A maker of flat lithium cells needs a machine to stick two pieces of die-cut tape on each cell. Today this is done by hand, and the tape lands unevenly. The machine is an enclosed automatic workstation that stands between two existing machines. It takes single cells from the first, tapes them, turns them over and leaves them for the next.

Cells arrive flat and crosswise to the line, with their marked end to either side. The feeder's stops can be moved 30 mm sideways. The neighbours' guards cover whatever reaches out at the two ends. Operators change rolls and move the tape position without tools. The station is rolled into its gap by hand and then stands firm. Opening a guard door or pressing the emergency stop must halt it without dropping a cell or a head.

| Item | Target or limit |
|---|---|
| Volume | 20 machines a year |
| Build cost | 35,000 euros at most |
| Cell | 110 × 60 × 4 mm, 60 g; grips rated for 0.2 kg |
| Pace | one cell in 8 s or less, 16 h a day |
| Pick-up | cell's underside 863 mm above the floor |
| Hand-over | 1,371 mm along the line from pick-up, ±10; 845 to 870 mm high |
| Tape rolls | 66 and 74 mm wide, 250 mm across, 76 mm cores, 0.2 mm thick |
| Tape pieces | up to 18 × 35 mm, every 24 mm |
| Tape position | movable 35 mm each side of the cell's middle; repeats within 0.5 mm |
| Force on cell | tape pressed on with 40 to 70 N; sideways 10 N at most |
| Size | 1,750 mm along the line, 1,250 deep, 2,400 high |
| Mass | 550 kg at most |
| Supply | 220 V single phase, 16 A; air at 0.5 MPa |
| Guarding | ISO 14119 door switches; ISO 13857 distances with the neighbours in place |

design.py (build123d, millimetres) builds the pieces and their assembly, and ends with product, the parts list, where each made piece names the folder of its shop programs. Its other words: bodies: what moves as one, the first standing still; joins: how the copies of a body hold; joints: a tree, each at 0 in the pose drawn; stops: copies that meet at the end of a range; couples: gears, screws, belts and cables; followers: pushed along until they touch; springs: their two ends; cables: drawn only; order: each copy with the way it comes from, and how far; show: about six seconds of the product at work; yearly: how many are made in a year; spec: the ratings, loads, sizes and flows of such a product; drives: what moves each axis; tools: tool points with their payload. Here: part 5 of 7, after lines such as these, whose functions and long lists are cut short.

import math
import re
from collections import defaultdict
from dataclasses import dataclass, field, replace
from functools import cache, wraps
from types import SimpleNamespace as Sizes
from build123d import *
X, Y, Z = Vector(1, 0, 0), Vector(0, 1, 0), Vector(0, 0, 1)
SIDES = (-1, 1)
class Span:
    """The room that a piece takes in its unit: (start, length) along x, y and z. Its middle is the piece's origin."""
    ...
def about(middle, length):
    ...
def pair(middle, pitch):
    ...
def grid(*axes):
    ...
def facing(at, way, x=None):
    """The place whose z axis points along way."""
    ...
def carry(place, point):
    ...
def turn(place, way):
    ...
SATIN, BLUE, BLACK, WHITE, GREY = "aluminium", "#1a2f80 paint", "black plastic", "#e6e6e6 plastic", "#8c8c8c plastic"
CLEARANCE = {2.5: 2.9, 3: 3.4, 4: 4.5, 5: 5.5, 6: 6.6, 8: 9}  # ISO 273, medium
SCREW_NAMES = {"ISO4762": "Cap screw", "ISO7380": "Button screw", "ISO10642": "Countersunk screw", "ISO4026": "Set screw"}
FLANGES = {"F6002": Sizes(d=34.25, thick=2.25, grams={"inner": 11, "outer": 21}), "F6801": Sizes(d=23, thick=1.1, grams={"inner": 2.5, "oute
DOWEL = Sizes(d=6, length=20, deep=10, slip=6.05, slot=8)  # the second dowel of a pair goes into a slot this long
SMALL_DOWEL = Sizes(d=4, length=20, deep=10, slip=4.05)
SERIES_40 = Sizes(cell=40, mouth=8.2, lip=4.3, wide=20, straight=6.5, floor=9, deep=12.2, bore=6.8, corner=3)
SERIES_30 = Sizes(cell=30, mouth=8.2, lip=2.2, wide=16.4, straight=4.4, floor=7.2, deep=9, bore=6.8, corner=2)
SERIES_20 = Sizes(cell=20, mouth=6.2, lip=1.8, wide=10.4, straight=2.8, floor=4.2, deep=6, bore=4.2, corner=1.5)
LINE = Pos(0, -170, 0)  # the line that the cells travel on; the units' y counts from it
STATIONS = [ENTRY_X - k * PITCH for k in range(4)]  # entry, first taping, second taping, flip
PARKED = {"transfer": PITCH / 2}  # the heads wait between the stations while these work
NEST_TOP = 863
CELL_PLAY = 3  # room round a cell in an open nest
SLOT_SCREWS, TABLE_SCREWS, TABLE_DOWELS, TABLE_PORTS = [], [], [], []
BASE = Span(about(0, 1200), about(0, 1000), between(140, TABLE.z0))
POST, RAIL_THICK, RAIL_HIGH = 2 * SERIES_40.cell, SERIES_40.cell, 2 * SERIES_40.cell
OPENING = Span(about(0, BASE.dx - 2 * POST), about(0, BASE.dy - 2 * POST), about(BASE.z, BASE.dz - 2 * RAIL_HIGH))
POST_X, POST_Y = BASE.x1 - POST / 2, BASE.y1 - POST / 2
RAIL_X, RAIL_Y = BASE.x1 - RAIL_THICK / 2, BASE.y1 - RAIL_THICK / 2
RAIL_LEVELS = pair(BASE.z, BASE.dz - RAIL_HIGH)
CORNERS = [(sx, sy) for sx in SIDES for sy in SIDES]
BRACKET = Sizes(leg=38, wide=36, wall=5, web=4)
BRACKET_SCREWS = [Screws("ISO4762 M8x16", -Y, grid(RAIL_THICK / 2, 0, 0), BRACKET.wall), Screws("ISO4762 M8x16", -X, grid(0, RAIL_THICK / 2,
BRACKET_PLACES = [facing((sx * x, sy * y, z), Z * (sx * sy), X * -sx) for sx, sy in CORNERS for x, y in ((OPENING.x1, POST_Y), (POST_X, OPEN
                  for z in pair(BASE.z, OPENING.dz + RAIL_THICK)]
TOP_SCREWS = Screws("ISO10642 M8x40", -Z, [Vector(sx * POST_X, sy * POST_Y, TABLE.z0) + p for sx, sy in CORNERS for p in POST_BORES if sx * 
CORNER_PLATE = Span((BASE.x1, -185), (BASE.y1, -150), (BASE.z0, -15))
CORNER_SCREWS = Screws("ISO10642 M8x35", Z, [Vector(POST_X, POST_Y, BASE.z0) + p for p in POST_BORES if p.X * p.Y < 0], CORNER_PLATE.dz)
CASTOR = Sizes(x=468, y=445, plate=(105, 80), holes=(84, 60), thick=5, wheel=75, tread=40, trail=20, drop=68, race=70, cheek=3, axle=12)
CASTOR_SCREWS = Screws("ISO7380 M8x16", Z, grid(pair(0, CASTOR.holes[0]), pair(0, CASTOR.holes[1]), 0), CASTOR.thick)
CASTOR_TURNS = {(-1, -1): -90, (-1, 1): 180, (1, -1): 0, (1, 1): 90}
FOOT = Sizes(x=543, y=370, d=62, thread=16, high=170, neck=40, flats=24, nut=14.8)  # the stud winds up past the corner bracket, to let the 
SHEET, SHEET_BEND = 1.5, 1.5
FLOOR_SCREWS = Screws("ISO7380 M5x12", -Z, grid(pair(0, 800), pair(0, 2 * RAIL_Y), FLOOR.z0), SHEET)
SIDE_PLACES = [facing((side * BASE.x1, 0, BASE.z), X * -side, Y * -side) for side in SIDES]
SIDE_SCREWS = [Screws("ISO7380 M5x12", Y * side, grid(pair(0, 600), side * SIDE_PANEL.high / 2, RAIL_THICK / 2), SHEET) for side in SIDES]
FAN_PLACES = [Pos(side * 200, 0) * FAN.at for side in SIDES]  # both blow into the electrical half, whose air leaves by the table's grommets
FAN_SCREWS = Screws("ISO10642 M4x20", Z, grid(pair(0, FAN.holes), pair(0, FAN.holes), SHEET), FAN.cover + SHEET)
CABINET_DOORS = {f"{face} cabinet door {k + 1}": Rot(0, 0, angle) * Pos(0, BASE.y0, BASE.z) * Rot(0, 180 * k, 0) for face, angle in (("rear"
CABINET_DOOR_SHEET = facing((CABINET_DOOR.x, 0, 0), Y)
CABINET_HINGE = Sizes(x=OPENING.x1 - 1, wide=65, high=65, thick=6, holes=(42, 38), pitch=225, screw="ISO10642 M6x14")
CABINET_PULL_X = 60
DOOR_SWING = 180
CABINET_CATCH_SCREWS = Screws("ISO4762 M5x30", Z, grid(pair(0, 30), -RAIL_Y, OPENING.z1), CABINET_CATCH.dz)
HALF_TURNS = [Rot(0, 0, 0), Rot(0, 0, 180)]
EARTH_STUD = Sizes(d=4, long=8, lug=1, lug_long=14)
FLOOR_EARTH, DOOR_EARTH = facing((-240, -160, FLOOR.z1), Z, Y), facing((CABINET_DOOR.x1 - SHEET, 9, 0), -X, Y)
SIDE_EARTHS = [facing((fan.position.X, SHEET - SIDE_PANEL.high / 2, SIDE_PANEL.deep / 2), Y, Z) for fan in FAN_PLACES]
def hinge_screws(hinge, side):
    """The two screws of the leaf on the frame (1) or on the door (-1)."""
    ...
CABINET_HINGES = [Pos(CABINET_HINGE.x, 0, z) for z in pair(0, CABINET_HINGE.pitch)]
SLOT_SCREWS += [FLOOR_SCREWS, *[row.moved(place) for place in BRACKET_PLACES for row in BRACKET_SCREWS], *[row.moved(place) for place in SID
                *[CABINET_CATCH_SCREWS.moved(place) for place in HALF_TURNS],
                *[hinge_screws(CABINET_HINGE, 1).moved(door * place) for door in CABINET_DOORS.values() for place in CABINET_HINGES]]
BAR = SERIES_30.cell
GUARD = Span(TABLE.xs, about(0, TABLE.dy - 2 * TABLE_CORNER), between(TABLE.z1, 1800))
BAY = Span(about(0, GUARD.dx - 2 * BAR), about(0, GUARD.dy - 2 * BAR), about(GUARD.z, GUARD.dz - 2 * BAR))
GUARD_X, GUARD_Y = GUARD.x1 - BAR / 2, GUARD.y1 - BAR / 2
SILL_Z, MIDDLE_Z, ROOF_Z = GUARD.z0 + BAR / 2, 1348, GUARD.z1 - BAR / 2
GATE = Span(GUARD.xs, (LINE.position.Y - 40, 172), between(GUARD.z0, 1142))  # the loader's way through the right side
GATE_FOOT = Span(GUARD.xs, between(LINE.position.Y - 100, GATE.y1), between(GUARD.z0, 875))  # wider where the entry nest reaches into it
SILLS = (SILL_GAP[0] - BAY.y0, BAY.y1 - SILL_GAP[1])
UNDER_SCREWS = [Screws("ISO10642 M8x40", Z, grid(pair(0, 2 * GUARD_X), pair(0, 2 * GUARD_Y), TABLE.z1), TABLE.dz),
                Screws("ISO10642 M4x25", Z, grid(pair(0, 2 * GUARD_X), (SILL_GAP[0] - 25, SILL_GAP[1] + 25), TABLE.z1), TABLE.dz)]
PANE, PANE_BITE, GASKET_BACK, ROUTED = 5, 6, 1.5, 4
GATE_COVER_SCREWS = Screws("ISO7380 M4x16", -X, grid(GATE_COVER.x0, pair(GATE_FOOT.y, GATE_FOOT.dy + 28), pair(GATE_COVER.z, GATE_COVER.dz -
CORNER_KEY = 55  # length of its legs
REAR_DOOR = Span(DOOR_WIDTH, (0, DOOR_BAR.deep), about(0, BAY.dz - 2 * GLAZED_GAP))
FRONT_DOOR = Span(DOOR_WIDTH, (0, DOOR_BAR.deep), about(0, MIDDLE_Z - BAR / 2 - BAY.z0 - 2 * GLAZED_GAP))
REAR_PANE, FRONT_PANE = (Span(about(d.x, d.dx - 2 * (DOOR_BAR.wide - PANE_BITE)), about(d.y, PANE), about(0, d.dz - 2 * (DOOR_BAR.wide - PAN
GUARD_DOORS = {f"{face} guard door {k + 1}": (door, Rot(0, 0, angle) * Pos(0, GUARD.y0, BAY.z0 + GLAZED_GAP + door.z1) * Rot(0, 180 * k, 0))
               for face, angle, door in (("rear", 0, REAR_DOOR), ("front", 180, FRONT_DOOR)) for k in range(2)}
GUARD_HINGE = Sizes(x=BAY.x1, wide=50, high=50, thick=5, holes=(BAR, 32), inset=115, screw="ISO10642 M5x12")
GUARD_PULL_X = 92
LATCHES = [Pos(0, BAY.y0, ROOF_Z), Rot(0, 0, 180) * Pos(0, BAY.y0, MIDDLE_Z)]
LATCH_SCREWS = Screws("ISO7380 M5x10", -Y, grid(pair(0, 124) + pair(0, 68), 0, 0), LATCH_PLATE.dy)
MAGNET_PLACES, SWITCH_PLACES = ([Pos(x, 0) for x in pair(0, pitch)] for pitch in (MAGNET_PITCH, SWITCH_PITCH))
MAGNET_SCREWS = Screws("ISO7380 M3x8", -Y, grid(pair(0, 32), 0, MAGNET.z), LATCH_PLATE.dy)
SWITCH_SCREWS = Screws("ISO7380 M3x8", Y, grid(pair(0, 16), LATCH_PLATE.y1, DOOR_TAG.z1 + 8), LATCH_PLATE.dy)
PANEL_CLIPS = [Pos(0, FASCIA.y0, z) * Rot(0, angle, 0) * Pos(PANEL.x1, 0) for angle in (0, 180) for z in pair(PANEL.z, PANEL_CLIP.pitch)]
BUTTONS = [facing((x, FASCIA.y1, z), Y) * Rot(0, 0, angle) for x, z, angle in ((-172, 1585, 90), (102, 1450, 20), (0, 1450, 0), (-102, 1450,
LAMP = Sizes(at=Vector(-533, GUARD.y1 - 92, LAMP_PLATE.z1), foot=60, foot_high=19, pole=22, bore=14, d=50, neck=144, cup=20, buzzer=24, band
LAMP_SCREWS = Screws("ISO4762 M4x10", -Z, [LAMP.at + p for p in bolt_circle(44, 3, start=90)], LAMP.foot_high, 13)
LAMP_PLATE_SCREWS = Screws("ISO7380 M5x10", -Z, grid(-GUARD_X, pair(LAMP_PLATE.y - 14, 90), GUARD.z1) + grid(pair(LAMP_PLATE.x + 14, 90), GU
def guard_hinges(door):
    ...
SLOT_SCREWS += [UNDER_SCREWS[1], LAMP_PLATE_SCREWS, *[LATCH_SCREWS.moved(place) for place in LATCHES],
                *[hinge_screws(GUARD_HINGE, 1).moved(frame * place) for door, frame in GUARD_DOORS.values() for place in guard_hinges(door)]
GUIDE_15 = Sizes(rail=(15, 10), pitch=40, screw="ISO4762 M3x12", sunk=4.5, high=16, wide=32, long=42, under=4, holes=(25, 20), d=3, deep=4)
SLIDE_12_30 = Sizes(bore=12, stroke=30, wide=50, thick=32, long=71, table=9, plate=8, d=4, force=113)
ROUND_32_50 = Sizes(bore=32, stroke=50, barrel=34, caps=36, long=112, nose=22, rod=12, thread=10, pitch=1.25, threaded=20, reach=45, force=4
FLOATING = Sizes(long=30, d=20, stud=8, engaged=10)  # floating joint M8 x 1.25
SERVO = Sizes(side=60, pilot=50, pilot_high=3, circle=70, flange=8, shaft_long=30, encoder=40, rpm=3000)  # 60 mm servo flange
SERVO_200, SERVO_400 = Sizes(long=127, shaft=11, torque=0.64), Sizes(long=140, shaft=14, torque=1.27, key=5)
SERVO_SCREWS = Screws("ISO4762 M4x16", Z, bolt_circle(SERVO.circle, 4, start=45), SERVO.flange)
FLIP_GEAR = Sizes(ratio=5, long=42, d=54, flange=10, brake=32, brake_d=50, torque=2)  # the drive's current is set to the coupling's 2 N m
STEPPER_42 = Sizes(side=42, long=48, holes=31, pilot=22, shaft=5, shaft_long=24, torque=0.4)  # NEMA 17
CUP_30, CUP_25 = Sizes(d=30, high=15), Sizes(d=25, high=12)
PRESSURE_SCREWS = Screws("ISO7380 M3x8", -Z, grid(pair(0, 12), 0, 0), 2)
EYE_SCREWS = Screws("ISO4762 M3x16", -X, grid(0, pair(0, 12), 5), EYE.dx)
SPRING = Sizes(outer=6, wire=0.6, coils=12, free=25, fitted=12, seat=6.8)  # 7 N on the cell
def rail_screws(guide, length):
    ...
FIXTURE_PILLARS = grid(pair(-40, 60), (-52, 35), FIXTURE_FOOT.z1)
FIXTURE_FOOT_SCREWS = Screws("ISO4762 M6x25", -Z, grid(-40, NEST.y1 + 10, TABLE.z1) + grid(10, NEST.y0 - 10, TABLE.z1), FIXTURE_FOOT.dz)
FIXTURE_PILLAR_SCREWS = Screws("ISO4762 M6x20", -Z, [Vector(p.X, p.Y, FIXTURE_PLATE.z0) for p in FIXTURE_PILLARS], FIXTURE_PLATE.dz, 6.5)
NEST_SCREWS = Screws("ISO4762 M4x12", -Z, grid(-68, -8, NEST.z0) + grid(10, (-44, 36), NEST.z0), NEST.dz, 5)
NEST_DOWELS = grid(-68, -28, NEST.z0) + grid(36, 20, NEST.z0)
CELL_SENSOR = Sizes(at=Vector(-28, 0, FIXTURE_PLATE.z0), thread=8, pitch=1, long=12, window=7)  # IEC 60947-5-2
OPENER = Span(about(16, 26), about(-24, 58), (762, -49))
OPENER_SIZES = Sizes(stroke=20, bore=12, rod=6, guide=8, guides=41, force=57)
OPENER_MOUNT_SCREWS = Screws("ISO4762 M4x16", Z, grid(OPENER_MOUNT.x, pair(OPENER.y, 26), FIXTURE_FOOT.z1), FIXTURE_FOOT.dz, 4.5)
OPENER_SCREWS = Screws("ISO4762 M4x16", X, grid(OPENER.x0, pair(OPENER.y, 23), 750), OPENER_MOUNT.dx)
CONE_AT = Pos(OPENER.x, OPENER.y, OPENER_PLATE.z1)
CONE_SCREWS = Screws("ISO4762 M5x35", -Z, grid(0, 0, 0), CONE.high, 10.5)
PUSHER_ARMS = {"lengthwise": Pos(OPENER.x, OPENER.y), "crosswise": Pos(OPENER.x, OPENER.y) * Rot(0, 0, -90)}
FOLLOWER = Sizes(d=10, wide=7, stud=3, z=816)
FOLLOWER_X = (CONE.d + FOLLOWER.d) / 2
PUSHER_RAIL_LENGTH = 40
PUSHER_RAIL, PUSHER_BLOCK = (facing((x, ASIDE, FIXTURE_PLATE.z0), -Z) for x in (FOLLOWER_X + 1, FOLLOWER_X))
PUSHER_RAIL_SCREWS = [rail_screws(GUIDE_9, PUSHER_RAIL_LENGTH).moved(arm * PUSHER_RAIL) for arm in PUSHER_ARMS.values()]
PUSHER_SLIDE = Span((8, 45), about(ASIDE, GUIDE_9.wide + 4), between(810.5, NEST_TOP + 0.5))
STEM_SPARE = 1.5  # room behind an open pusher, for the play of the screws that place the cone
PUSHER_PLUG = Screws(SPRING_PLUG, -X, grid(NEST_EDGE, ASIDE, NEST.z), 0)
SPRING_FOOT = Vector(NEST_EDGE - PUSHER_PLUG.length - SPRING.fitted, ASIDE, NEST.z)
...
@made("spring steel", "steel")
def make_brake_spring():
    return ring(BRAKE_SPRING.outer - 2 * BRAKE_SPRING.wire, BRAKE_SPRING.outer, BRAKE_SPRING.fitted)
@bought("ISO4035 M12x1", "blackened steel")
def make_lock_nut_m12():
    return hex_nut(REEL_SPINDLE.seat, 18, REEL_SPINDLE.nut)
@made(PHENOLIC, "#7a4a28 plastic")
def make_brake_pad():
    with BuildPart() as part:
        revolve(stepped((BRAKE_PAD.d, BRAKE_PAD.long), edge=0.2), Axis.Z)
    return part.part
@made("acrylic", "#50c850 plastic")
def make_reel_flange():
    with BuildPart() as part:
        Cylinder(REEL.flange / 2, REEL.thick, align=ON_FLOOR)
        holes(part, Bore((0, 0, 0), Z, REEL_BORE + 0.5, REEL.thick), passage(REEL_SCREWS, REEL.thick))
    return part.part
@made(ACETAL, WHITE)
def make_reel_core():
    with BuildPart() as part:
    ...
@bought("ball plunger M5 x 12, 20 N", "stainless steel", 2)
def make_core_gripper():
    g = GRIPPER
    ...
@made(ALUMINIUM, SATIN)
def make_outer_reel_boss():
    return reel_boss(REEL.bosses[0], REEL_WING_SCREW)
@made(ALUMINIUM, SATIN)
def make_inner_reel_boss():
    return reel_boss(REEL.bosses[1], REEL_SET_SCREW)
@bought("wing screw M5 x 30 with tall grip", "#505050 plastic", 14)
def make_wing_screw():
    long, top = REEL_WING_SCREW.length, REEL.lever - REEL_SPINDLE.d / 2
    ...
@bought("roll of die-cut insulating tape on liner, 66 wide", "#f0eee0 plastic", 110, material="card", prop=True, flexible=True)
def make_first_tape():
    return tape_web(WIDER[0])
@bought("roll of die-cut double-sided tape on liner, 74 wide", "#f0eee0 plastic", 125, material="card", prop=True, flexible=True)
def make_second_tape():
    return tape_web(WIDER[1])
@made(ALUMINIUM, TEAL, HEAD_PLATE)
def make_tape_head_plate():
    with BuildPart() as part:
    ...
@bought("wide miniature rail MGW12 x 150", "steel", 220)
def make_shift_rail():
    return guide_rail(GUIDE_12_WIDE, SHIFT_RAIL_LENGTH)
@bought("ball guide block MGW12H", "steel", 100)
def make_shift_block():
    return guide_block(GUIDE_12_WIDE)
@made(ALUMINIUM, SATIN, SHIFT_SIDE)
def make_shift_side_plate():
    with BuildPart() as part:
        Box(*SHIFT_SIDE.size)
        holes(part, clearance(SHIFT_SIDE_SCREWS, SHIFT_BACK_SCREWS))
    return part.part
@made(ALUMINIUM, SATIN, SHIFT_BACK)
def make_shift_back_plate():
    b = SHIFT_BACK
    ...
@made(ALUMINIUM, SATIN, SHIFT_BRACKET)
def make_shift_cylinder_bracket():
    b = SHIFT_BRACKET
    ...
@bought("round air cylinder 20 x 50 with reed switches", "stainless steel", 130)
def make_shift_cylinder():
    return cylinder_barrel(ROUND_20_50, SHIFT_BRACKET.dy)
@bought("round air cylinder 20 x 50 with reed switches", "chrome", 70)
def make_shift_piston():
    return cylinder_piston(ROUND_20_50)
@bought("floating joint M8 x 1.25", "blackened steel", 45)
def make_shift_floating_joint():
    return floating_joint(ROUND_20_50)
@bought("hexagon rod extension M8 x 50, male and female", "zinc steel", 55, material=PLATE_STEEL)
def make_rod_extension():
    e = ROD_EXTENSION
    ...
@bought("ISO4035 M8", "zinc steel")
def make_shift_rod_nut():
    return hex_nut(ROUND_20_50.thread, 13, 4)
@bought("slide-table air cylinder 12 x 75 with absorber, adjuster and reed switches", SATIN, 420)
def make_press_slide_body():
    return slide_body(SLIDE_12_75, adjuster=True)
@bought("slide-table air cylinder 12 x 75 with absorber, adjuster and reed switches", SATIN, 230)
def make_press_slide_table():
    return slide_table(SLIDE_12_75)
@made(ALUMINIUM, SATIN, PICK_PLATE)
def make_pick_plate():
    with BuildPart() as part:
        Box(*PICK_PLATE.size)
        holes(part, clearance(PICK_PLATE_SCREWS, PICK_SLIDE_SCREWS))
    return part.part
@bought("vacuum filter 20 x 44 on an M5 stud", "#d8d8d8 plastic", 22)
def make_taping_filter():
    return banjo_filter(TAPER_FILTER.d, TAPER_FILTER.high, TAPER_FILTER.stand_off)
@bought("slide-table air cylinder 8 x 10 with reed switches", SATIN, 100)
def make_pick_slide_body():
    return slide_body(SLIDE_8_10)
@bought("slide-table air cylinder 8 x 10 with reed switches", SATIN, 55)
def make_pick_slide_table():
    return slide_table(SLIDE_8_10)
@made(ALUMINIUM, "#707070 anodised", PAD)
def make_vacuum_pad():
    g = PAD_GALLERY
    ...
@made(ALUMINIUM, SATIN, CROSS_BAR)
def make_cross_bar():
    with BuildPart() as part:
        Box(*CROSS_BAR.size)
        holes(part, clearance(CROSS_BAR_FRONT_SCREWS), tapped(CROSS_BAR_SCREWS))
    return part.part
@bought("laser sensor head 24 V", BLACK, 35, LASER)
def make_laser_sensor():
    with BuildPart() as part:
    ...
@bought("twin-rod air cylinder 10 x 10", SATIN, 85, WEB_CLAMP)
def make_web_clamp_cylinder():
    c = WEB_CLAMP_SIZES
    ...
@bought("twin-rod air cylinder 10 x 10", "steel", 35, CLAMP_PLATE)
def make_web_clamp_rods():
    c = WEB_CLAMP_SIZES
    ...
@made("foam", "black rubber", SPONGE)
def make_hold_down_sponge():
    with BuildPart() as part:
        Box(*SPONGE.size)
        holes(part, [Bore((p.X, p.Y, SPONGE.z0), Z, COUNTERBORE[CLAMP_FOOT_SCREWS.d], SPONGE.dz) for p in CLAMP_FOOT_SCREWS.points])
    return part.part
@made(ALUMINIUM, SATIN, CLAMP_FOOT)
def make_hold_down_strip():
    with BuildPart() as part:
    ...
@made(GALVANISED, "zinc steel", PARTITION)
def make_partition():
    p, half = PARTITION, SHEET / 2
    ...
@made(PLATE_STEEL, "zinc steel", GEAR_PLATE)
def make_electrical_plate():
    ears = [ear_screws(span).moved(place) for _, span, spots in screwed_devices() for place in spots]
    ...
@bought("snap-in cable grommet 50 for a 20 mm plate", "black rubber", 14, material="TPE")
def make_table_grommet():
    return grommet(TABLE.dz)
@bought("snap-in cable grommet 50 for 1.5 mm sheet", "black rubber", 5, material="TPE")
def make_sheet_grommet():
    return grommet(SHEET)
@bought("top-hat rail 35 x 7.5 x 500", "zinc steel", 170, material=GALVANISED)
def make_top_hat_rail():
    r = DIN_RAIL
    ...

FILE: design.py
@bought("slotted wiring duct 30 x 40 x 880", GREY, 260, DUCT, material="PVC")
def make_wiring_duct():
    with BuildPart() as part:
        Box(*DUCT.size)
        block(Span(DUCT.xs, (DUCT.y0, DUCT.dy - DUCT_SCREWS.thick), about(DUCT.z, DUCT.dz - 3)), Mode.SUBTRACT)
        with Locations(Y * -8), GridLocations(40, 0, 21, 1):
            Box(10, DUCT.dy, DUCT.dz, mode=Mode.SUBTRACT)
        holes(part, clearance(DUCT_SCREWS))
    return part.part


def rail_device(span, poles=1, handle=0):
    """A case with terminal shoulders, which clips on the top-hat rail."""
    s, r = span, DIN_RAIL
    with BuildPart() as part:
        Box(*s.size)
        for side in SIDES:
            block(Span(s.xs, (s.y0, 14), (s.z + side * s.dz / 2, -side * s.dz / 5)), Mode.SUBTRACT)
        for k in range(1, poles):
            block(Span(about(s.x0 + k * s.dx / poles, 0.6), (s.y0, 10), s.zs), Mode.SUBTRACT)
        if handle:
            block(Span(about(s.x, handle), (s.y0, -14), about(s.z, 10)))
        block(Span(s.xs, (GEAR_PLATE.y0 - r.high, r.thick), about(s.z, r.wide)), Mode.SUBTRACT)
        block(Span(s.xs, (GEAR_PLATE.y0 - r.high, r.high), about(s.z, r.wide - 2 * r.barb)), Mode.SUBTRACT)
        for z in pair(s.z - r.wide / 2 - 0.75, 2.5):  # the slits beside the sprung latch
            block(Span(s.xs, (s.y1 - 2.5 * (z > s.z - r.wide / 2), -18), about(z, 1)), Mode.SUBTRACT)
    return part.part


def screwed_device(span, fins=0):
    """A case with a mounting ear above and below, its plugs in front and cooling fins at one side."""
    s = span
    with BuildPart() as part:
        Box(*s.size)
        block(Span(s.xs, (s.y1, -EAR.thick), about(s.z, s.dz + 2 * EAR.long)))
        for k in range(fins):
            block(Span((s.x1, -8), (s.y1 - 8 - 10 * k, -6), s.zs), Mode.SUBTRACT)
        for z in pair(s.z, s.dz / 2):
            block(Span(about(s.x, 14), (s.y0, -8), about(z, s.dz / 3)))
        holes(part, clearance(ear_screws(s)))
    return part.part


@bought("servo drive 200 W, 220 V, 5 A peak", "#dcdcd4 plastic", 800, TRANSFER_DRIVE)
def make_transfer_drive():
    return screwed_device(TRANSFER_DRIVE, 6)


@bought("servo drive 400 W, 220 V, 8 A peak", "#dcdcd4 plastic", 1000, FEED_DRIVE)
def make_feed_drive():
    return screwed_device(FEED_DRIVE, 6)


@bought("stepper drive 24 V 4.2 A with brake output", BLACK, 280, STEPPER_DRIVE)
def make_stepper_drive():
    return screwed_device(STEPPER_DRIVE, 3)


@bought("line filter 250 V 16 A", "zinc steel", 300, LINE_FILTER)
def make_line_filter():
    return screwed_device(LINE_FILTER)


def screwed_devices():
    return [(make_transfer_drive, TRANSFER_DRIVE, [Location()]), (make_feed_drive, FEED_DRIVE, FEED_DRIVES), (make_stepper_drive, STEPPER_DRIVE, STEPPER_DRIVES),
            (make_line_filter, LINE_FILTER, [Location()])]


@bought("PLC with 36 inputs, 24 transistor outputs and 5 pulse axes, 24 V 15 W", "#3c3c44 plastic", 850, PLC)
def make_controller():
    return rail_device(PLC)


@bought("PLC extension with 16 inputs and 8 outputs, 24 V 3 W", "#3c3c44 plastic", 300, PLC_EXTENSION)
def make_controller_extension():
    return rail_device(PLC_EXTENSION)


@bought("safety relay, two channels, 24 V 6 A, two instant contacts and two delayed by 0.2 s", "#e0c020 plastic", 200, SAFETY_RELAY)
def make_safety_relay():
    return rail_device(SAFETY_RELAY)


@bought("three-level terminal strip for sensors, 24 V 16 A", GREY, 450, SIGNAL_TERMINALS)
def make_signal_terminals():
    return rail_device(SIGNAL_TERMINALS, 15)


@bought("terminal strip with earth terminals, 250 V 32 A", GREY, 200, MAINS_TERMINALS)
def make_mains_terminals():
    return rail_device(MAINS_TERMINALS, 15)


@bought("enclosed rotary isolator switch 250 V 32 A, lockable handle, earth terminal", "#c82820 plastic", 350, ISOLATOR)
def make_isolator():
    i, s = ISOLATOR, ISOLATOR_SIZES
    with BuildPart() as part:
        Box(*i.size)
        fillet(part.edges().filter_by(Axis.Y), 6)
        block(Span(about(i.x, i.dx + 2 * s.ear), (i.y0, ISOLATOR_SCREWS.thick), about(i.z, RAIL_THICK + s.ear)))
        rod((i.x, i.y1, i.z), Y, s.dial, 6)
        block(Span(about(i.x, s.handle[0]), (i.y1, s.handle[2]), about(i.z, s.handle[1])))
        rod((i.x + s.handle[0] / 3, i.y1 + 13, i.z0), Z, 7, i.dz, Mode.SUBTRACT)  # for a padlock
        for p in ISOLATOR_SLEEVES:
            rod(p, -Y, s.sleeve, s.through)
            rod(p, -Y, s.bore, s.through, Mode.SUBTRACT)
        holes(part, clearance(ISOLATOR_SCREWS))
    return part.part


@bought("circuit breaker, two poles, 250 V 16 A", WHITE, 220, BREAKER)
def make_circuit_breaker():
    return rail_device(BREAKER, 2, 30)


@bought("contactor 250 V 18 A with mirror contact, coil 24 V", WHITE, 480, CONTACTOR)
def make_contactor():
    return rail_device(CONTACTOR, 3)


@bought("power supply 220 V to 24 V 10 A, 240 W", "zinc steel", 1000, SUPPLY)
def make_power_supply():
    return rail_device(SUPPLY)


@bought("electronic circuit protector 24 V, four channels set to 2, 2, 3 and 6 A", GREY, 130, PROTECTOR)
def make_circuit_protector():
    return rail_device(PROTECTOR)


def air_flanges(part, span):
    row = AIR_SCREWS[span]
    block(Span(about(span.x, span.dx + 32), (span.y0, row.thick), about(span.z, 24)))
    holes(part, clearance(row))


def manifold(span, checked=()):
    with BuildPart() as part:
        Box(*span.size)
        with Locations(Y * span.dy / 2), GridLocations(VALVES.pitch, 0, round(span.dx / VALVES.pitch), 1):
            Box(1, span.dy, span.dz, mode=Mode.SUBTRACT)
        for k in checked:
            block(Span(about(span.x + (k + 0.5 - VALVES.count / 2) * VALVES.pitch, VALVES.check[0]), (span.y1, VALVES.check[1]), about(span.z, VALVES.check[2])))
        air_flanges(part, span)
    return part.part


@bought("manifold of fourteen 5/2 solenoid valves, 24 V 2.5 W each, six with a pilot check block", SATIN, 2950, MANIFOLD)
def make_valve_manifold():
    return manifold(MANIFOLD, VALVES.checked)


@bought("manifold of four vacuum ejectors with valves and vacuum switches, 24 V 1 W each", WHITE, 600, VACUUM_BLOCK)
def make_ejector_manifold():
    return manifold(VACUUM_BLOCK)

@bought("air service unit: shut-off valve, filter-regulator with gauge, soft-start and dump valve 24 V 3 W", SATIN, 900, AIR_UNIT)
def make_air_service_unit():
    a = AIR_UNIT
    with BuildPart() as part:
        Box(*a.size)
        rod((a.x, a.y, a.z0), -Z, 40, 85)  # bowl
        rod((a.x, a.y, a.z1), Z, 34, 45)  # knob
        rod((a.x, a.y1, a.z), Y, 42, 18)  # gauge
        block(Span((a.x0 + 6, 30), about(a.y, 12), (a.z1, 18)))  # shut-off handle
        block(Span((a.x1 - 6, -24), about(a.y, 30), (a.z1, 30)))  # dump valve's coil
        rod((a.x1 - 18, a.y1, a.z), Y, 10, 8)  # soft start's throttle
        air_flanges(part, a)
    return part.part


@bought("cable gland M20 x 1.5", BLACK, 12, material="PA6")
def make_gland():
    g = GLAND
    with BuildPart() as part:
        hexagon((0, 0, 0), -Z, g.flats, g.nut)
        revolve(stepped((g.flats - 2, 22), start=-22, edge=3), Axis.Z)
        stud((0, 0, 0), Z, g.thread, 10, g.pitch)
        Hole(g.bore / 2)
    return part.part


@bought("gland lock nut M20 x 1.5", BLACK, 3, material="PA6")
def make_gland_nut():
    g = GLAND
    with BuildPart() as part:
        hexagon((0, 0, 0), Z, g.flats + 2, g.nut)
        holes(part, Bore((0, 0, 0), Z, g.thread, g.nut, thread=g.nut, pitch=g.pitch))
    return part.part


@bought("toothed ring terminal M4 for the earth wire", "brass", 1, material="brass C260")
def make_earth_lug():
    e = EARTH_STUD
    with BuildPart() as part:
        Cylinder(5.5, e.lug, align=ON_FLOOR)
        block(Span((0, e.lug_long), about(0, 5), (0, e.lug)))
        block(Span((e.lug_long, -6), about(0, 5), (0, 5)))
        Hole(CLEARANCE[e.d] / 2)
    return part.part


@bought(f"STUD M{EARTH_STUD.d}x{EARTH_STUD.long}", "zinc steel")
def make_earth_stud():
    return clinch_stud(EARTH_STUD.d, EARTH_STUD.long)


@bought("ISO10511 M4", "zinc steel")
def make_lock_nut_m4():
    return nylon_nut(EARTH_STUD.d, 7, 3.2, 5)


# ---- Putting it together
BODIES = defaultdict(list, frame=[])
JOINS, JOINTS, STOPS, COUPLES, FOLLOWERS, SPRINGS, DRIVES, TOOLS, CABLES = ([] for _ in range(9))

class Bench:
    """A unit or subassembly: places its pieces in its own frame, and keeps their order."""

    def __init__(self, name, frame=Location(), body="frame"):
        self.name, self.frame, self.body, self.steps = name, frame, body, []

    def aside(self, name, place=Location(), body=None):
        return Bench(f"{self.name} {name}", self.frame * place, body or self.body)

    def copy(self, maker, place=Location(), body=None):
        piece = getattr(maker, "piece", maker)
        piece.places.append(self.frame * place * Pos(piece.origin))
        name = f"{piece.name}-{len(piece.places)}"
        BODIES[body or self.body].append(name)
        return name

    def step(self, side, *names, **words):
        self.steps.append({"put": list(names), **({"from": self.way(side)} if side is not None else {}), **words})
        return names[0] if len(names) == 1 else names

    def put(self, maker, side, *places, body=None, **words):
        """One step: copies of a piece come in from that side."""
        return self.step(side, *[self.copy(maker, place, body) for place in places or [Location()]], **words)

    def fit(self, other, side, **words):
        self.steps.append({"group": other.name, "steps": other.steps})
        self.step(side, f"@{other.name}", **words)

    def screw(self, *rows, body=None, room=1, then=None):
        """room: how far a screw's tip starts from the work; then: its further way out of a tight spot."""
        for row in rows:
            kind, size = row.standard.split()
            name = f"{SCREW_NAMES[kind]} {size}"
            piece = PIECES.setdefault(name, Piece(name, {"bought": row.standard, "finish": "blackened steel"}, Vector()))
            travel = row.length + row.sunk + room
            words = {"path": [self.way(row.way * -travel), self.way(then)]} if then else {"travel": travel}
            last = self.put(piece, None if then else -row.way, *[facing(p - row.way * row.grip, -row.way) for p in row.points], body=body, **words)
        return last

    def bearing(self, number, at, side, outer, inner, **words):
        """A ball bearing, pushed in from that side until its outer face, or its flange, lies at the point; outer and inner are its rings' bodies."""
        names = []
        for which, body in (("outer", outer), ("inner", inner)):
            name = f"Bearing {number} {which} ring"
            entry = {"bought": f"flanged ball bearing {number}ZZ", "grams": FLANGES[number].grams[which]} if number in FLANGES else {"bought": f"BEARING {number}"}
            piece = PIECES.setdefault(name, Piece(name, {**entry, "finish": "steel"}, Vector()))
            names.append(self.copy(piece, facing(at, -side), body))
        return self.step(side, *names, **words)

    def at(self, *point):
        return [round(v, 3) for v in carry(self.frame, Vector(*point))]

    def way(self, way):
        return [round(v, 6) + 0 for v in turn(self.frame, way)]

    def joint(self, name, kind, on, at, axis, stroke=None, stops=(), **words):
        """A joint and the body that it moves share their name. stops: the two copies that meet, at both ends or at each."""
        JOINTS.append({"name": name, "type": kind, "on": on, "moves": name, "at": self.at(at), "axis": self.way(axis), **({"range": list(stroke)} if stroke else {}), **words})
        for end, copies in zip(stroke or (), [*stops, *stops]):
            STOPS.append({"joint": name, "at": end, "between": list(copies)})


def drive(joint, by, rated, speed, peak=None, brake=False):
    # A stepper is rated by its holding torque, of which it gives 70% at these speeds; a cylinder by its push at 0.5 MPa, and it rests only at its ends
    DRIVES.append({"joint": joint, "by": list(by), "rated": rated, "peak": peak or rated, "speed": speed, "brake": brake})


def join(how, *pairs):
    JOINS.extend([a, b, how] for a, b in pairs)


def slotted_bar(maker, place, series, cells, length, body="frame"):
    """An extrusion with the T-nuts of all its screws slid in from the end."""
    bench = Bench(f"{maker.piece.name.lower()} {len(maker.piece.places) + 1}", body=body)
    bench.put(maker, None, place)
    along, nuts = turn(place, Z), []
    for row in SLOT_SCREWS:
        for point in row.points:
            u, v, w = carry(place.inverse(), point)
            if abs(u) < cells[0] * series.cell / 2 + 0.1 and abs(v) < cells[1] * series.cell / 2 + 0.1 and 0 < w < length:
                nuts.append((w, bench.copy(PIECES[f"Slot nut {series.cell} M{row.d:g}"], facing(point, -row.way, along))))
    if nuts:
        bench.step(along, *[name for _, name in sorted(nuts)], travel=length)
    return bench


def places(name):
    return PIECES[name].places


machine = Bench("machine")


def earth_stud(bench, sheet, *spots):
    for spot in spots:
        out = turn(spot, Z)
        join("press", (bench.put(make_earth_stud, -out, spot * Pos(0, 0, -SHEET), travel=10), sheet))
        bench.put(make_earth_lug, out, spot, travel=10)
        bench.put(make_lock_nut_m4, out, spot * Pos(0, 0, EARTH_STUD.lug), travel=10)


def hang_door(bench, door, hinge, spots, leaves, shut):
    """Hangs a door that was built aside on its two hinges."""
    bench.fit(door, -Y, travel=60)
    for place in spots:
        wide_open = bench.step(-Y, bench.copy(leaves[0], place), bench.copy(leaves[1], place, door.body), travel=30)
        bench.screw(hinge_screws(hinge, 1).moved(place))
        bench.screw(hinge_screws(hinge, -1).moved(place), body=door.body)
    bench.joint(door.body, "hinge", "frame", (hinge.x, -hinge.thick, 0), Z, (0, DOOR_SWING), [shut, wide_open])


def build_base():
    frame, floor = Bench("base frame"), Bench("floor")
    sheet = floor.put(make_cabinet_floor, None)
    clinch(floor, sheet, PARTITION_SCREWS[0])
    earth_stud(floor, sheet, FLOOR_EARTH)

    def post(sx, sy):
        frame.fit(slotted_bar(make_base_post, Pos(sx * POST_X, sy * POST_Y, BASE.z0), SERIES_40, (2, 2), BASE.dz), X * sx, travel=POST)

    for sy in SIDES:
        post(-1, sy)
        for z in RAIL_LEVELS:
            rail = make_base_switch_rail if sy > 0 and z == ISOLATOR.z else make_base_long_rail
            frame.fit(slotted_bar(rail, facing((OPENING.x0, sy * RAIL_Y, z), X), SERIES_40, (1, 2), OPENING.dx), Y * sy, travel=POST)
        post(1, sy)
        for sx in SIDES if sy < 0 else ():
            for z in RAIL_LEVELS:
                frame.fit(slotted_bar(make_base_side_rail, facing((sx * RAIL_X, OPENING.y0, z), Y), SERIES_40, (1, 2), OPENING.dy), X * sx, travel=POST)
        if sy < 0:
            frame.fit(floor, Y, travel=BASE.dy)
    for place in BRACKET_PLACES:
        frame.put(make_corner_bracket, turn(place, (X + Y).normalized()), place, travel=BRACKET.leg)
        frame.screw(*[row.moved(place) for row in BRACKET_SCREWS], room=POST)
    for k, (sx, sy) in enumerate(CORNERS, 1):
        middle = Vector(CORNER_PLATE.x, CORNER_PLATE.y, 0)
        frame.put(make_corner_plate_right if sx == sy else make_corner_plate_left, -Z, Pos(sx * middle.X, sy * middle.Y) * Rot(0, 0, 90 - 90 * sx) * Pos(-middle), travel=30)
        frame.screw(replace(CORNER_SCREWS, points=[Vector(sx * p.X, sy * p.Y, p.Z) for p in CORNER_SCREWS.points]))
        seat = Pos(sx * CASTOR.x, sy * CASTOR.y, CORNER_PLATE.z0)
        fork = seat * Rot(0, 0, CASTOR_TURNS[sx, sy])
        axle = fork * facing((CASTOR.trail, 0, -CASTOR.drop), Y)
        swivel, wheel = f"castor swivel {k}", f"castor wheel {k}"
        frame.step(-Z, frame.copy(make_castor_plate, seat), frame.copy(make_castor_fork, fork, swivel), frame.copy(make_castor_wheel, axle, wheel), travel=30)
        frame.screw(CASTOR_SCREWS.moved(seat))
        frame.joint(swivel, "hinge", "frame", seat.position, Z)
        frame.joint(wheel, "hinge", swivel, axle.position, turn(axle, Z))
        foot = frame.aside(f"foot {k}", Pos(sx * FOOT.x, sy * FOOT.y))
        foot.put(make_levelling_foot, None)
        foot.put(make_nut_m16, Z, Pos(0, 0, CORNER_PLATE.z0 - FOOT.nut), travel=70)
        frame.fit(foot, -Z, travel=60)
    machine.fit(frame, None)
    machine.screw(FLOOR_SCREWS)
    for maker, place, fan, spot in zip((make_side_panel_left, make_side_panel_right), SIDE_PLACES, FAN_PLACES, SIDE_EARTHS):
        side = Bench(maker.piece.name.lower(), place)
        earth_stud(side, side.put(maker, None), spot)
        side.put(make_fan, Z, fan, travel=40)
        side.put(make_fan_cover, -Z, fan, travel=20)
        side.screw(FAN_SCREWS.moved(fan))
        machine.fit(side, turn(place, -Z), travel=60)
        machine.screw(*[row.moved(place) for row in SIDE_SCREWS], then=turn(place, Z * 2 * POST))


def lay_table():
    table = machine.put(make_table, Z, travel=50)
    machine.screw(TOP_SCREWS)
    if TABLE_DOWELS:
        join("press", *[(dowel, table) for dowel in machine.put(make_dowel, Z, *[Pos(p - Z * DOWEL.deep) for p in TABLE_DOWELS], travel=DOWEL.length)])


def hang_cabinet_doors():
    catches = [machine.put(make_cabinet_catch, turn(place, -Y), place, travel=2 * POST) for place in HALF_TURNS]
    for place in HALF_TURNS:
        machine.screw(CABINET_CATCH_SCREWS.moved(place), then=turn(place, Y * -2 * POST))
    for k, (name, place) in enumerate(CABINET_DOORS.items()):
        opening, door = Bench(name, place), Bench(name, place, name)
        sheet = door.put(make_cabinet_door, None, CABINET_DOOR_SHEET)
        join("snap", (door.put(make_cabinet_pull, -Y, Pos(CABINET_PULL_X, 0), travel=20), sheet))
        nuts = [facing(p + Y * SHEET, Y) for spot in CABINET_HINGES for p in hinge_screws(CABINET_HINGE, -1).moved(spot).points]
        join("press", *[(nut, sheet) for nut in door.put(make_clinch_nut_m6, Y, *nuts, travel=20)])
        earth_stud(door, sheet, DOOR_EARTH)
        hang_door(opening, door, CABINET_HINGE, CABINET_HINGES, (make_cabinet_hinge_frame_leaf, make_cabinet_hinge_door_leaf), (sheet, catches[k // 2]))
        machine.steps += opening.steps


def screwed_rail(maker, start, way, length, ends=2):
    """A guard rail with its T-nuts, and with its end screws ready to slide down the posts."""
    place = facing(start, way)
    bench = slotted_bar(maker, place, SERIES_30, (1, 1), length)
    bench.screw(*[row.moved(place) for row in rail_ends(length, ends)])
    return bench


def latch_rail(place, catches):
    """The rail over a pair of doors, with their magnets and switches."""
    _, y, z = carry(place, Y * -BAR / 2)
    rail = screwed_rail(make_guard_long_rail, (BAY.x0, y, z), X, BAY.dx)
    latch = rail.aside("latch", place)
    latch.put(make_latch_plate, None)
    for door, magnet, spot in zip(list(GUARD_DOORS)[2 * LATCHES.index(place):], MAGNET_PLACES[::-1], SWITCH_PLACES[::-1]):
        latch.put(make_door_switch, Y, spot, travel=10)
        catches[door] = latch.put(make_door_magnet, -Y, magnet, travel=10)
    latch.screw(*[MAGNET_SCREWS.moved(p) for p in MAGNET_PLACES], *[SWITCH_SCREWS.moved(p) for p in SWITCH_PLACES])
    rail.fit(latch, turn(place, Y), travel=20)
    rail.screw(LATCH_SCREWS.moved(place))
    return rail


def glazed(bench, pane, strip):
    name = bench.put(pane, None)
    bench.put(strip, None, in_place="wound")  # cut from the roll and pushed onto the edge
    return name


def build_guard():
    guard, catches = Bench("guard"), {}
    for sx, sy in CORNERS:
        guard.fit(slotted_bar(make_guard_post, Pos(sx * GUARD_X, sy * GUARD_Y, GUARD.z0), SERIES_30, (1, 1), GUARD.dz), Z, travel=BAR)
    for side, pane in zip(SIDES, (make_left_pane, make_right_pane)):
        guard.fit(screwed_rail(make_guard_long_rail, (BAY.x0, side * GUARD_Y, SILL_Z), X, BAY.dx), Z, travel=GUARD.dz)
        guard.fit(screwed_rail(make_guard_short_sill, (side * GUARD_X, BAY.y0, SILL_Z), Y, SILLS[0], 1), Z, travel=GUARD.dz)
        guard.fit(screwed_rail(make_guard_long_sill, (side * GUARD_X, BAY.y1, SILL_Z), -Y, SILLS[1], 1), Z, travel=GUARD.dz)
        window = Bench(pane.piece.name.lower(), Pos(side * GUARD_X, 0))
        glazed(window, pane, make_side_gasket)
        guard.fit(window, Z, travel=GUARD.dz)
    guard.screw(*UNDER_SCREWS)
    earth_screw(guard, "guard")
    guard.fit(latch_rail(LATCHES[1], catches), Z, travel=GUARD.dz / 2)
    fascia = Bench("fascia")
    sheet = glazed(fascia, make_fascia, make_fascia_gasket)
    panel = fascia.put(make_touch_panel, Y, travel=50)
    for place in PANEL_CLIPS:
        clip = fascia.put(make_panel_clip, turn(place, X), place, travel=10)
        join("clamp", (clip, panel))
    for maker, place in zip((make_emergency_stop, make_start_button, make_stop_button, make_reset_button), BUTTONS):
        fascia.put(maker, Y, place, travel=30)
    fascia.put(make_contact_block, -Y, *BUTTONS, travel=30)
    guard.fit(fascia, Z, travel=GUARD.dz / 2)
    roof = Bench("roof")
    roof.put(make_roof, None)
    roof.fit(latch_rail(LATCHES[0], catches), -Y, travel=BAR)
    roof.fit(screwed_rail(make_guard_long_rail, (BAY.x0, GUARD_Y, ROOF_Z), X, BAY.dx), Y, travel=BAR)
    for side in SIDES:
        roof.fit(screwed_rail(make_guard_side_rail, (side * GUARD_X, BAY.y0, ROOF_Z), Y, BAY.dy), X * side, travel=BAR)
    guard.fit(roof, Z, travel=2 * BAR)
    guard.put(make_lamp_plate, Z, travel=10)
    guard.screw(LAMP_PLATE_SCREWS)
    stack, z = [], 0
    tiers = [level for lens in (make_green_tier, make_yellow_tier, make_red_tier) for level in ((make_lamp_band, LAMP.band), (lens, LAMP.lens))]
    for maker, high in [(make_lamp_pole, LAMP.neck + LAMP.cup), (make_lamp_buzzer, LAMP.buzzer), *tiers, (make_lamp_cap, LAMP.cap)]:
        stack.append(guard.copy(maker, Pos(LAMP.at + Z * z)))
        z += high
    guard.step(Z, *stack, travel=20)
    guard.screw(LAMP_SCREWS)
    machine.steps += guard.steps
    return catches


def close_sides():
    machine.put(make_exit_shelf, -X, LINE, travel=80)
    machine.screw(SHELF_SCREWS.moved(LINE))
    machine.put(make_gate_cover, X, travel=20)
    for point in GATE_COVER_SCREWS.points:
        machine.screw(replace(GATE_COVER_SCREWS, points=[point]), room=BAR)
        through_gate = (X * -BAR, Z * (GATE_FOOT.z1 + BAR - point.Z), Y * (GATE.y - point.Y), X * 3 * BAR)
        machine.put(make_lock_nut_m4, None, facing(point - X * PANE, -X), path=[machine.way(move) for move in through_gate])


def hang_guard_doors(catches):
    parts = {REAR_DOOR: (make_rear_hinge_stile, make_rear_shutting_stile, make_rear_door_pane, make_rear_door_gasket),
             FRONT_DOOR: (make_front_hinge_stile, make_front_shutting_stile, make_front_door_pane, make_front_door_gasket)}
    for k, (name, (size, place)) in enumerate(GUARD_DOORS.items()):
        hinge_stile, shutting_stile, pane, strip = parts[size]
        opening, door = Bench(name, place), Bench(name, place, name)
        window = glazed(door, pane, strip)
        join("snap", (door.put(make_guard_pull, -Y, Pos(GUARD_PULL_X, REAR_PANE.y0), travel=20), window))
        stiles = [door.put(hinge_stile, X, Pos(size.x1, 0), travel=20), door.put(shutting_stile, -X, Pos(size.x0, 0) * Rot(0, 180, 0), travel=20)]
        rails = []
        for end, angle in ((1, 0), (-1, 180)):
            edge = door.aside(f"rail {len(rails) + 1}", Pos(size.x, 0) * Rot(0, angle, 0) * Pos(0, 0, size.z1))
            rails.append(edge.put(make_door_rail, None, Rot(0, -90, 0)))
            keys = [edge.put(make_corner_key, X, Pos(size.dx / 2, 0), travel=CORNER_KEY), edge.put(make_corner_key, -X, Pos(-size.dx / 2, 0) * Rot(0, -90, 0), travel=CORNER_KEY)]
            door.fit(edge, Z * end, travel=CORNER_KEY + 10)
            join("crimp", *[(key, bar) for key, stile in zip(keys, stiles[::end]) for bar in (stile, rails[-1])])
        strike = door.put(make_door_strike, Y, place.inverse() * LATCHES[k // 2] * MAGNET_PLACES[1 - k % 2], travel=10)
        tag = door.put(make_door_tag, Y, place.inverse() * LATCHES[k // 2] * SWITCH_PLACES[1 - k % 2], travel=10)
        join("glue", (strike, rails[k % 2]), (strike, stiles[1]), (tag, rails[k % 2]))
        hang_door(opening, door, GUARD_HINGE, guard_hinges(size), (make_guard_hinge_frame_leaf, make_guard_hinge_door_leaf), (strike, catches[name]))
        machine.steps += opening.steps


def build_fixture(number, place):
    unit, opener = Bench(f"fixture {number}", place), f"fixture opener {number}"
    unit.put(make_fixture_foot, None)
    lifter = unit.aside("cylinder")
    cylinder = lifter.step(None, lifter.copy(make_opener_cylinder), lifter.copy(make_opener_rods, body=opener))
    lifter.put(make_opener_mount, -X, travel=10)
    lifter.screw(OPENER_SCREWS)
    cone = lifter.put(make_opener_cone, Z, CONE_AT, body=opener, travel=10)
    lifter.screw(CONE_SCREWS.moved(CONE_AT), body=opener)
    unit.put(make_fixture_pillar, Z, *map(Pos, FIXTURE_PILLARS), travel=20)
    unit.fit(lifter, Z, travel=20)
    unit.screw(OPENER_MOUNT_SCREWS)
    unit.joint(opener, "slide", "frame", OPENER.middle, Z, (-OPENER_SIZES.stroke, 0), [cylinder])
    drive(opener, cylinder, OPENER_SIZES.force, 100)

    top, pushers = unit.aside("plate"), {}
    plate = top.put(make_fixture_plate, None)
    join("press", *[(pin, plate) for pin in top.put(make_small_dowel, Z, *[Pos(p - Z * SMALL_DOWEL.deep) for p in NEST_DOWELS], travel=SMALL_DOWEL.length)])
    top.put(make_cell_sensor, -Z, Pos(CELL_SENSOR.at), travel=20)
    top.put(make_pusher_rail, -Z, *[arm * PUSHER_RAIL for arm in PUSHER_ARMS.values()], travel=10)
    top.screw(*PUSHER_RAIL_SCREWS)
    for word, arm in PUSHER_ARMS.items():
        body = f"{word} pusher {number}"
        runner = top.aside(word, arm, body)
        slide = runner.put(make_pusher_slide, None)
        runner.put(make_pusher_block, Z, PUSHER_BLOCK, travel=10)
        runner.screw(PUSHER_BLOCK_SCREWS)
        roller = runner.put(make_cam_follower, -Y, facing((FOLLOWER_X, PUSHER_SLIDE.y0, FOLLOWER.z), -Y), travel=10)
        top.fit(runner, turn(arm, X), travel=PUSHER_RAIL_LENGTH)
        pushers[body] = runner, slide, roller
    unit.fit(top, Z, travel=60)
    unit.screw(FIXTURE_PILLAR_SCREWS)
    nest = unit.put(make_nest, Z, travel=20)
    unit.screw(NEST_SCREWS)
    for (body, (runner, slide, roller)), maker, screws in zip(pushers.items(), (make_end_pusher, make_side_pusher), (END_PUSHER_SCREWS, SIDE_PUSHER_SCREWS)):
        side = Bench(body, runner.frame)
        jaw = side.put(maker, Z, body=body, travel=10)
        side.screw(screws, body=body)
        spring = side.put(make_pusher_spring, X, facing(SPRING_FOOT, X), travel=SPRING.free)
        side.screw(PUSHER_PLUG)
        # The range ends on the cell; in an empty nest the pusher goes 1 mm further
        side.joint(body, "slide", "frame", PUSHER_BLOCK.position, X, (-CELL_PLAY, STEM_SPARE), [(jaw, f"Workpiece-{number}"), (slide, nest)])
        SPRINGS.append({"copy": spring, "from": [body, side.at(SPRING_FOOT)], "to": ["frame", side.at(SPRING_FOOT + X * SPRING.fitted)]})
        FOLLOWERS.append({"joint": body, "between": [roller, cone], "toward": -1})
        unit.steps += side.steps
    machine.fit(unit, Z, travel=40)
    machine.screw(FIXTURE_FOOT_SCREWS.moved(place))
    join("rests", (machine.put(make_workpiece, Z, place, travel=15), nest))


def build_flip():
    unit = Bench("flip unit", LINE)
    unit.put(make_flip_plate, None)
    rotor = unit.aside("paddle", body="flip")
    paddle = rotor.put(make_paddle, None)
    tip = rotor.put(make_paddle_tip, X, travel=10)
    rotor.screw(PADDLE_TIP_SCREWS)
    rotor.put(make_suction_cup_25, Z, *[facing(p, -Z) for p in PADDLE_CUPS], travel=20)
    rotor.put(make_elbow_fitting, -Z, *PADDLE_ELBOWS, travel=10)
    rotor.put(make_flip_shaft, Y, facing(PIVOT, Y), travel=110)
    rotor.screw(*PADDLE_SCREWS)
    for k, place in enumerate(FLIP_BLOCK_PLACES, 1):
        housing = unit.aside(f"bearing {k}", place)
        housing.put(make_flip_bearing_block, None)
        housing.bearing("6000", PIVOT + Y * FLIP_BLOCK.y0, -Y, "frame", "flip", travel=12)
        rotor.fit(housing, turn(place, Y), travel=40)
    rest = unit.put(make_paddle_rest, Z, travel=10)
    unit.fit(rotor, Z, travel=30)
    unit.screw(PADDLE_REST_SCREWS, *[FLIP_BLOCK_SCREWS.moved(p) for p in FLIP_BLOCK_PLACES])
    unit.put(make_flip_coupling, Y, facing(PIVOT, Y), body="flip", travel=20)
    mount = unit.aside("motor")
    mount.put(make_flip_motor_plate, None)
    motor = mount.step(Y, mount.copy(make_flip_motor, FLIP_MOTOR), mount.copy(make_flip_motor_rotor, FLIP_MOTOR, "flip"), travel=30)
    mount.screw(FLIP_MOTOR_SCREWS)
    mount.put(make_coupling_guard, -Y, facing(PIVOT, Y), travel=30)
    unit.fit(mount, Y, travel=50)
    unit.screw(FLIP_MOTOR_PLATE_SCREWS)
    unit.screw(*FLIP_COUPLING_SCREWS, body="flip")
    unit.put(make_flip_flag, -Y, body="flip", travel=10)
    unit.screw(FLAG_SCREW, body="flip")
    unit.put(make_home_sensor, X, travel=15)
    unit.put(make_photo_eye, X, FLIP_EYE, travel=10)
    unit.screw(HOME_SENSOR_SCREWS, EYE_SCREWS.moved(FLIP_EYE))
    stand = unit.aside("stand")
    stand.put(make_flip_foot, None)
    stand.put(make_flip_pillar, Z, *map(Pos, FLIP_PILLARS), travel=20)
    unit.fit(stand, -Z, travel=30)
    unit.screw(FLIP_PILLAR_SCREWS)
    unit.joint("flip", "hinge", "frame", PIVOT, -Y, (0, 180), [(paddle, rest), (tip, "Exit shelf-1")], after=PARKED)
    drive("flip", motor, FLIP_GEAR.torque, 360, brake=True)
    TOOLS.append({"on": paddle, "at": unit.at(STATIONS[3], 0, NEST_TOP), "payload_kg": 0.2})
    machine.fit(unit, Z, travel=40)
    machine.screw(FLIP_FOOT_SCREWS.moved(LINE))

    shelf = Bench("shelf", LINE)
    shelf.put(make_shelf_post, None)
    shelf.put(make_photo_eye, -X, SHELF_EYE, travel=10)
    shelf.put(make_shelf_foot, -Z, travel=10)
    shelf.screw(EYE_SCREWS.moved(SHELF_EYE), SHELF_POST_SCREWS)
    machine.fit(shelf, -X, travel=80)
    machine.screw(SHELF_FOOT_SCREWS.moved(LINE))

def build_module(unit):
    module, s = unit.aside("module"), BALL_SCREW

    def on_axis(x):
        return facing(SCREW_AXIS + X * x, X)

    still = [module.copy(maker) for maker in (make_module_base, make_module_bearing_housing, make_module_motor_flange, make_module_end_plate, make_module_cover)]
    still += [module.copy(make_module_rail, facing((BEAM.x, MODULE_CHANNEL.y0, z), Y)) for z in MODULE_RAILS]
    still += [module.copy(make_module_angular_bearing_pair, on_axis(s.shoulder - 2 * s.bearing_wide)), module.copy(make_module_floating_bearing, on_axis(BEAM.x1))]
    still += [module.copy(make_module_limit_sensor, place) for place in LIMIT_SENSORS]
    bumpers = [module.copy(make_module_bumper, Pos(0, 0, 26) * on_axis(x)) for x in (BEAM.x0, BEAM.x1 - BUMPER)]
    carriage, nut = module.copy(make_module_carriage, body="transfer"), module.copy(make_module_ball_nut, on_axis(MODULE_CARRIAGE.x0), "transfer")
    blocks = [module.copy(make_module_guide_block, facing(p, Y), "transfer") for p in grid(pair(MODULE_CARRIAGE.x, 90), MODULE_CHANNEL.y0, MODULE_RAILS)]
    turning = [module.copy(maker, on_axis(x), "ball screw") for maker, x in ((make_module_ball_screw, 0), (make_module_coupling, 0), (make_module_lock_nut, s.shoulder - 2 * s.bearing_wide - s.lock))]
    module.step(None, *still, *bumpers, carriage, nut, *blocks, *turning)
    module.screw(MODULE_END_SCREWS, MODULE_COVER_SCREWS)
    motor = module.step(-X, module.copy(make_transfer_motor, TRANSFER_MOTOR), module.copy(make_transfer_motor_rotor, TRANSFER_MOTOR, "ball screw"), travel=40)
    module.screw(SERVO_SCREWS.moved(TRANSFER_MOTOR))
    module.screw(TRANSFER_COUPLING_SCREW, body="ball screw", room=BEAM.dz / 2)
    module.joint("transfer", "slide", "frame", SCREW_AXIS + X * MODULE_CARRIAGE.x, X, (0, TRANSFER_STROKE), [(carriage, bumper) for bumper in bumpers])
    module.joint("ball screw", "hinge", "frame", SCREW_AXIS, X)
    COUPLES.append({"follows": "ball screw", "drive": "transfer", "ratio": -360 / LEAD, "between": [turning[0], nut], "unit": True})
    thrust = round(0.9 * 2000 * math.pi * SERVO_200.torque / LEAD)
    drive("transfer", motor, thrust, SERVO.rpm * LEAD / 60, 3 * thrust)
    return module


def build_lift(unit):
    lift = unit.aside("lift", body="lift")
    lift.fit(slotted_bar(make_head_bar, LINE * facing((HEAD_BAR.x0, HEAD_BAR.y, HEAD_BAR.z), X), SERIES_20, (1, 2), HEAD_BAR.dx, "lift"), None)
    lift.put(make_lift_plate, -Y, travel=10)
    lift.screw(HEAD_BAR_SCREWS)
    lift.put(make_lift_block, -Y, *LIFT_BLOCKS, travel=10)
    lift.put(make_lift_dog, -Y, travel=10)
    lift.screw(LIFT_DOG_SCREWS, *LIFT_BLOCK_SCREWS)
    lift.put(make_lift_floating_joint, Z, Pos(LIFT_X, LIFT_PLATE.y, LIFT_NOTCH.z0), travel=15)
    lift.put(make_pressure_switch, Z, *LIFT_SWITCHES, travel=10)
    lift.screw(*[PRESSURE_SCREWS.moved(place) for place in LIFT_SWITCHES])
    for k, place in enumerate(HEADS, 1):
        head = lift.aside(f"head {k}", place)
        head.put(make_head_block, None)
        head.put(make_head_filter, -X, HEAD_FILTER.place, travel=10)
        head.put(make_cup_holder, -Z, Pos(0, 0, HEAD_BLOCK.z0), travel=15)
        cup = head.put(make_suction_cup_30, -Z, Pos(0, 0, CUP_SEAT), travel=10)
        head.put(make_head_arm, Z, travel=10)
        head.screw(HEAD_BLOCK_SCREWS)
        lift.fit(head, -Z, travel=10)
        lift.screw(HEAD_ARM_SCREWS.moved(place))
        TOOLS.append({"on": cup, "at": head.at(0, 0, CUP_SEAT - CUP_30.high), "payload_kg": 0.2})
    return lift


def studded(unit, maker, points):
    """A bracket with the studs for one end of the chain pressed in."""
    bench = unit.aside(maker.piece.name.lower())
    sheet = bench.put(maker, None)
    join("press", *[(name, sheet) for name in bench.put(make_chain_stud, -Z, *[Pos(p - Z * BRACKET_SHEET) for p in points], travel=CHAIN_STUD.long + 1)])
    return bench


def build_transfer():
    unit = Bench("transfer unit", LINE)
    unit.put(make_tie_rod, None, facing((BEAM.x - TIE.long / 2, TIE.y, TIE.z), X))
    for side, place, tie_screw in zip(SIDES, TRANSFER_POSTS, TIE_SCREWS):
        unit.put(make_transfer_post, X * side, place, travel=10)
        unit.put(make_transfer_foot, -Z, place, travel=10)
        unit.screw(TRANSFER_POST_SCREWS.moved(place), tie_screw.moved(place))
    beam = unit.put(make_transfer_beam, Y, travel=10)
    join("press", *[(dowel, beam) for dowel in unit.put(make_dowel, Y, *[facing(p - Y * DOWEL.deep, Y) for p in MODULE_DOWELS], travel=DOWEL.length)])
    unit.screw(*[BEAM_SCREWS.moved(place) for place in TRANSFER_POSTS])
    unit.fit(build_module(unit), Y, travel=20)
    unit.screw(MODULE_SCREWS)

    unit.body = "transfer"
    unit.put(make_carriage_plate, Y, travel=10)
    unit.screw(CARRIAGE_SCREWS)
    unit.put(make_lift_rail, Y, *LIFT_RAILS, travel=10)
    unit.put(make_absorber_block, Y, travel=10)
    unit.fit(studded(unit, make_transfer_chain_arm, CHAIN_STUDS[1]), Y, travel=10)
    unit.screw(ABSORBER_SCREWS, CHAIN_ARM_SCREWS, *[rail_screws(GUIDE_15, CARRIAGE_PLATE.dz).moved(place) for place in LIFT_RAILS])
    absorber = unit.put(make_lift_absorber, -Z, Pos(ABSORBER_TIP), travel=25)
    unit.fit(build_lift(unit), Z, travel=CARRIAGE_PLATE.dz)
    unit.put(make_lift_bracket, Z, travel=10)
    unit.put(make_ejector_block, Z, travel=10)
    unit.screw(LIFT_BRACKET_SCREWS, EJECTOR_SCREWS)
    ram = unit.aside("lift cylinder")
    cylinder = ram.step(None, ram.copy(make_lift_cylinder, LIFT_CYLINDER), ram.copy(make_lift_piston, LIFT_CYLINDER * Pos(0, 0, -LIFT_RANGE[1]), "lift"))
    ram.put(make_lift_rod_nut, -Z, Pos(LIFT_X, LIFT_PLATE.y, LIFT_NOTCH.z0 + FLOATING.long), body="lift", travel=ROUND_32_50.threaded)
    unit.fit(ram, Z, travel=100)
    unit.joint("lift", "slide", "transfer", (LIFT_X, LIFT_PLATE.y0, LIFT_PLATE.z), Z, LIFT_RANGE, [("Lift dog-1", absorber), cylinder])
    drive("lift", cylinder, ROUND_32_50.force, 200)

    unit.body = "frame"
    unit.fit(studded(unit, make_transfer_chain_tray, CHAIN_STUDS[0]), Z, travel=30)
    unit.screw(CHAIN_TRAY_SCREWS)
    chain = unit.put(make_transfer_chain, None, Pos(TRANSFER_CHAIN_AT), path=[unit.way(Z * CHAIN_STUD.long), unit.way(X * -320)])
    for points, body in zip(CHAIN_STUDS, ("frame", "transfer")):
        unit.put(make_lock_nut_m3, Z, *[Pos(p + Z * CHAIN_STUD.grip) for p in points], body=body, travel=15)
    next(joint for joint in JOINTS if joint["name"] == "transfer")["flexes"] = chain
    machine.fit(unit, Z, travel=20)
    machine.screw(*[TRANSFER_FOOT_SCREWS.moved(LINE * place) for place in TRANSFER_POSTS])


def build_loader():
    unit = Bench("loader", LINE)
    unit.put(make_loader_foot, None)
    unit.put(make_loader_post, Z, *LOADER_POSTS, travel=10)
    unit.put(make_loader_beam, -Y, travel=10)
    unit.screw(*[row.moved(place) for row in (LOADER_POST_SCREWS, LOADER_BEAM_SCREWS) for place in LOADER_POSTS])
    traverse = unit.step(-Y, unit.copy(make_rodless_cylinder), unit.copy(make_rodless_slider, body="loader traverse"), travel=10)
    unit.put(make_loader_chain_tray, Z, travel=10)
    unit.put(make_anchor_packer, Y, travel=10)
    unit.screw(RODLESS_SCREWS, LOADER_TRAY_SCREWS)
    links = unit.aside("chain")
    chain = links.put(make_loader_chain, None, Pos(LOADER_CHAIN_AT))
    for row, body in zip(LOADER_CHAIN_SCREWS, ("loader traverse", "frame")):
        for point, side in zip(row.points, SIDES):
            links.put(make_nut_m3, Y * side, facing(point - Z * CHAIN_NUT.under, -Z, Y), body=body, travel=10)
    unit.fit(links, Z, travel=30)
    unit.put(make_loader_chain_anchor, Z, travel=20)
    unit.screw(CHAIN_ANCHOR_SCREWS, LOADER_CHAIN_SCREWS[1])

    head = unit.aside("head", body="loader traverse")
    head.put(make_loader_plate, None)
    lift = head.step(-Y, head.copy(make_loader_slide_body, LOADER_SLIDE), head.copy(make_loader_slide_table, LOADER_TABLE, "loader lift"), travel=10)
    head.put(make_loader_chain_dog, Z, travel=10)
    head.put(make_loader_pressure_switch, Z, LOADER_SWITCH, travel=10)
    head.screw(LOADER_SLIDE_SCREWS, CHAIN_DOG_SCREWS, PRESSURE_SCREWS.moved(LOADER_SWITCH))
    head.put(make_loader_filter, Z, Pos(LOADER_FILTER.at), travel=15)
    unit.fit(head, Z, travel=100)
    unit.screw(LOADER_PLATE_SCREWS, LOADER_CHAIN_SCREWS[0], body="loader traverse")

    wrist = unit.aside("wrist", body="loader lift")
    wrist.put(make_turn_motor_plate, None)
    motor = wrist.step(Z, wrist.copy(make_turn_motor, TURN_MOTOR), wrist.copy(make_turn_motor_rotor, TURN_MOTOR, "loader turn"), travel=30)
    wrist.screw(TURN_MOTOR_SCREWS)
    hand = unit.aside("hand", body="loader turn")
    bar = hand.put(make_cup_bar, None)
    hand.put(make_cup_spindle, Z, Pos(LOADER_X, 0, CUP_BAR.z1), travel=10)
    hand.screw(CUP_BAR_SCREWS)
    hand.put(make_suction_cup_25, -Z, *map(Pos, LOADER_CUPS), travel=10)
    wrist.fit(hand, -Z, travel=25)
    wrist.screw(CUP_SPINDLE_SCREW, body="loader turn", room=10)
    wrist.put(make_turn_home_sensor, None, path=[wrist.way(Y * 10), wrist.way(Z * -20), wrist.way(Y * 50)])
    wrist.screw(TURN_SENSOR_SCREWS)
    wrist.put(make_straight_fitting, Y, *[facing((p.X, CUP_BAR.y1, CUP_BAR.z + 1), Y, Z) for p in LOADER_CUPS], body="loader turn", travel=10)
    unit.fit(wrist, -Z, travel=20)
    unit.screw(TURN_PLATE_SCREWS, body="loader lift")

    unit.joint("loader traverse", "slide", "frame", SLIDER.middle, X, (-LOADER_STROKE, 0), [traverse], flexes=chain)
    unit.joint("loader lift", "slide", "loader traverse", LOADER_SLIDE.position, Z, LOADER_LIFT_RANGE, [lift])
    unit.joint("loader turn", "hinge", "loader lift", TURN_MOTOR.position, Z, (-90, 90))
    drive("loader traverse", traverse, RODLESS_SIZES.force, 400)
    drive("loader lift", lift, SLIDE_12_30.force, 300)
    drive("loader turn", motor, STEPPER_42.torque, 360)
    TOOLS.append({"on": bar, "at": unit.at(LOADER_X, 0, CUP_BAR.z0 - CUP_25.high), "payload_kg": 0.2})
    machine.fit(unit, Z, travel=20)
    machine.screw(LOADER_FOOT_SCREWS.moved(LINE))
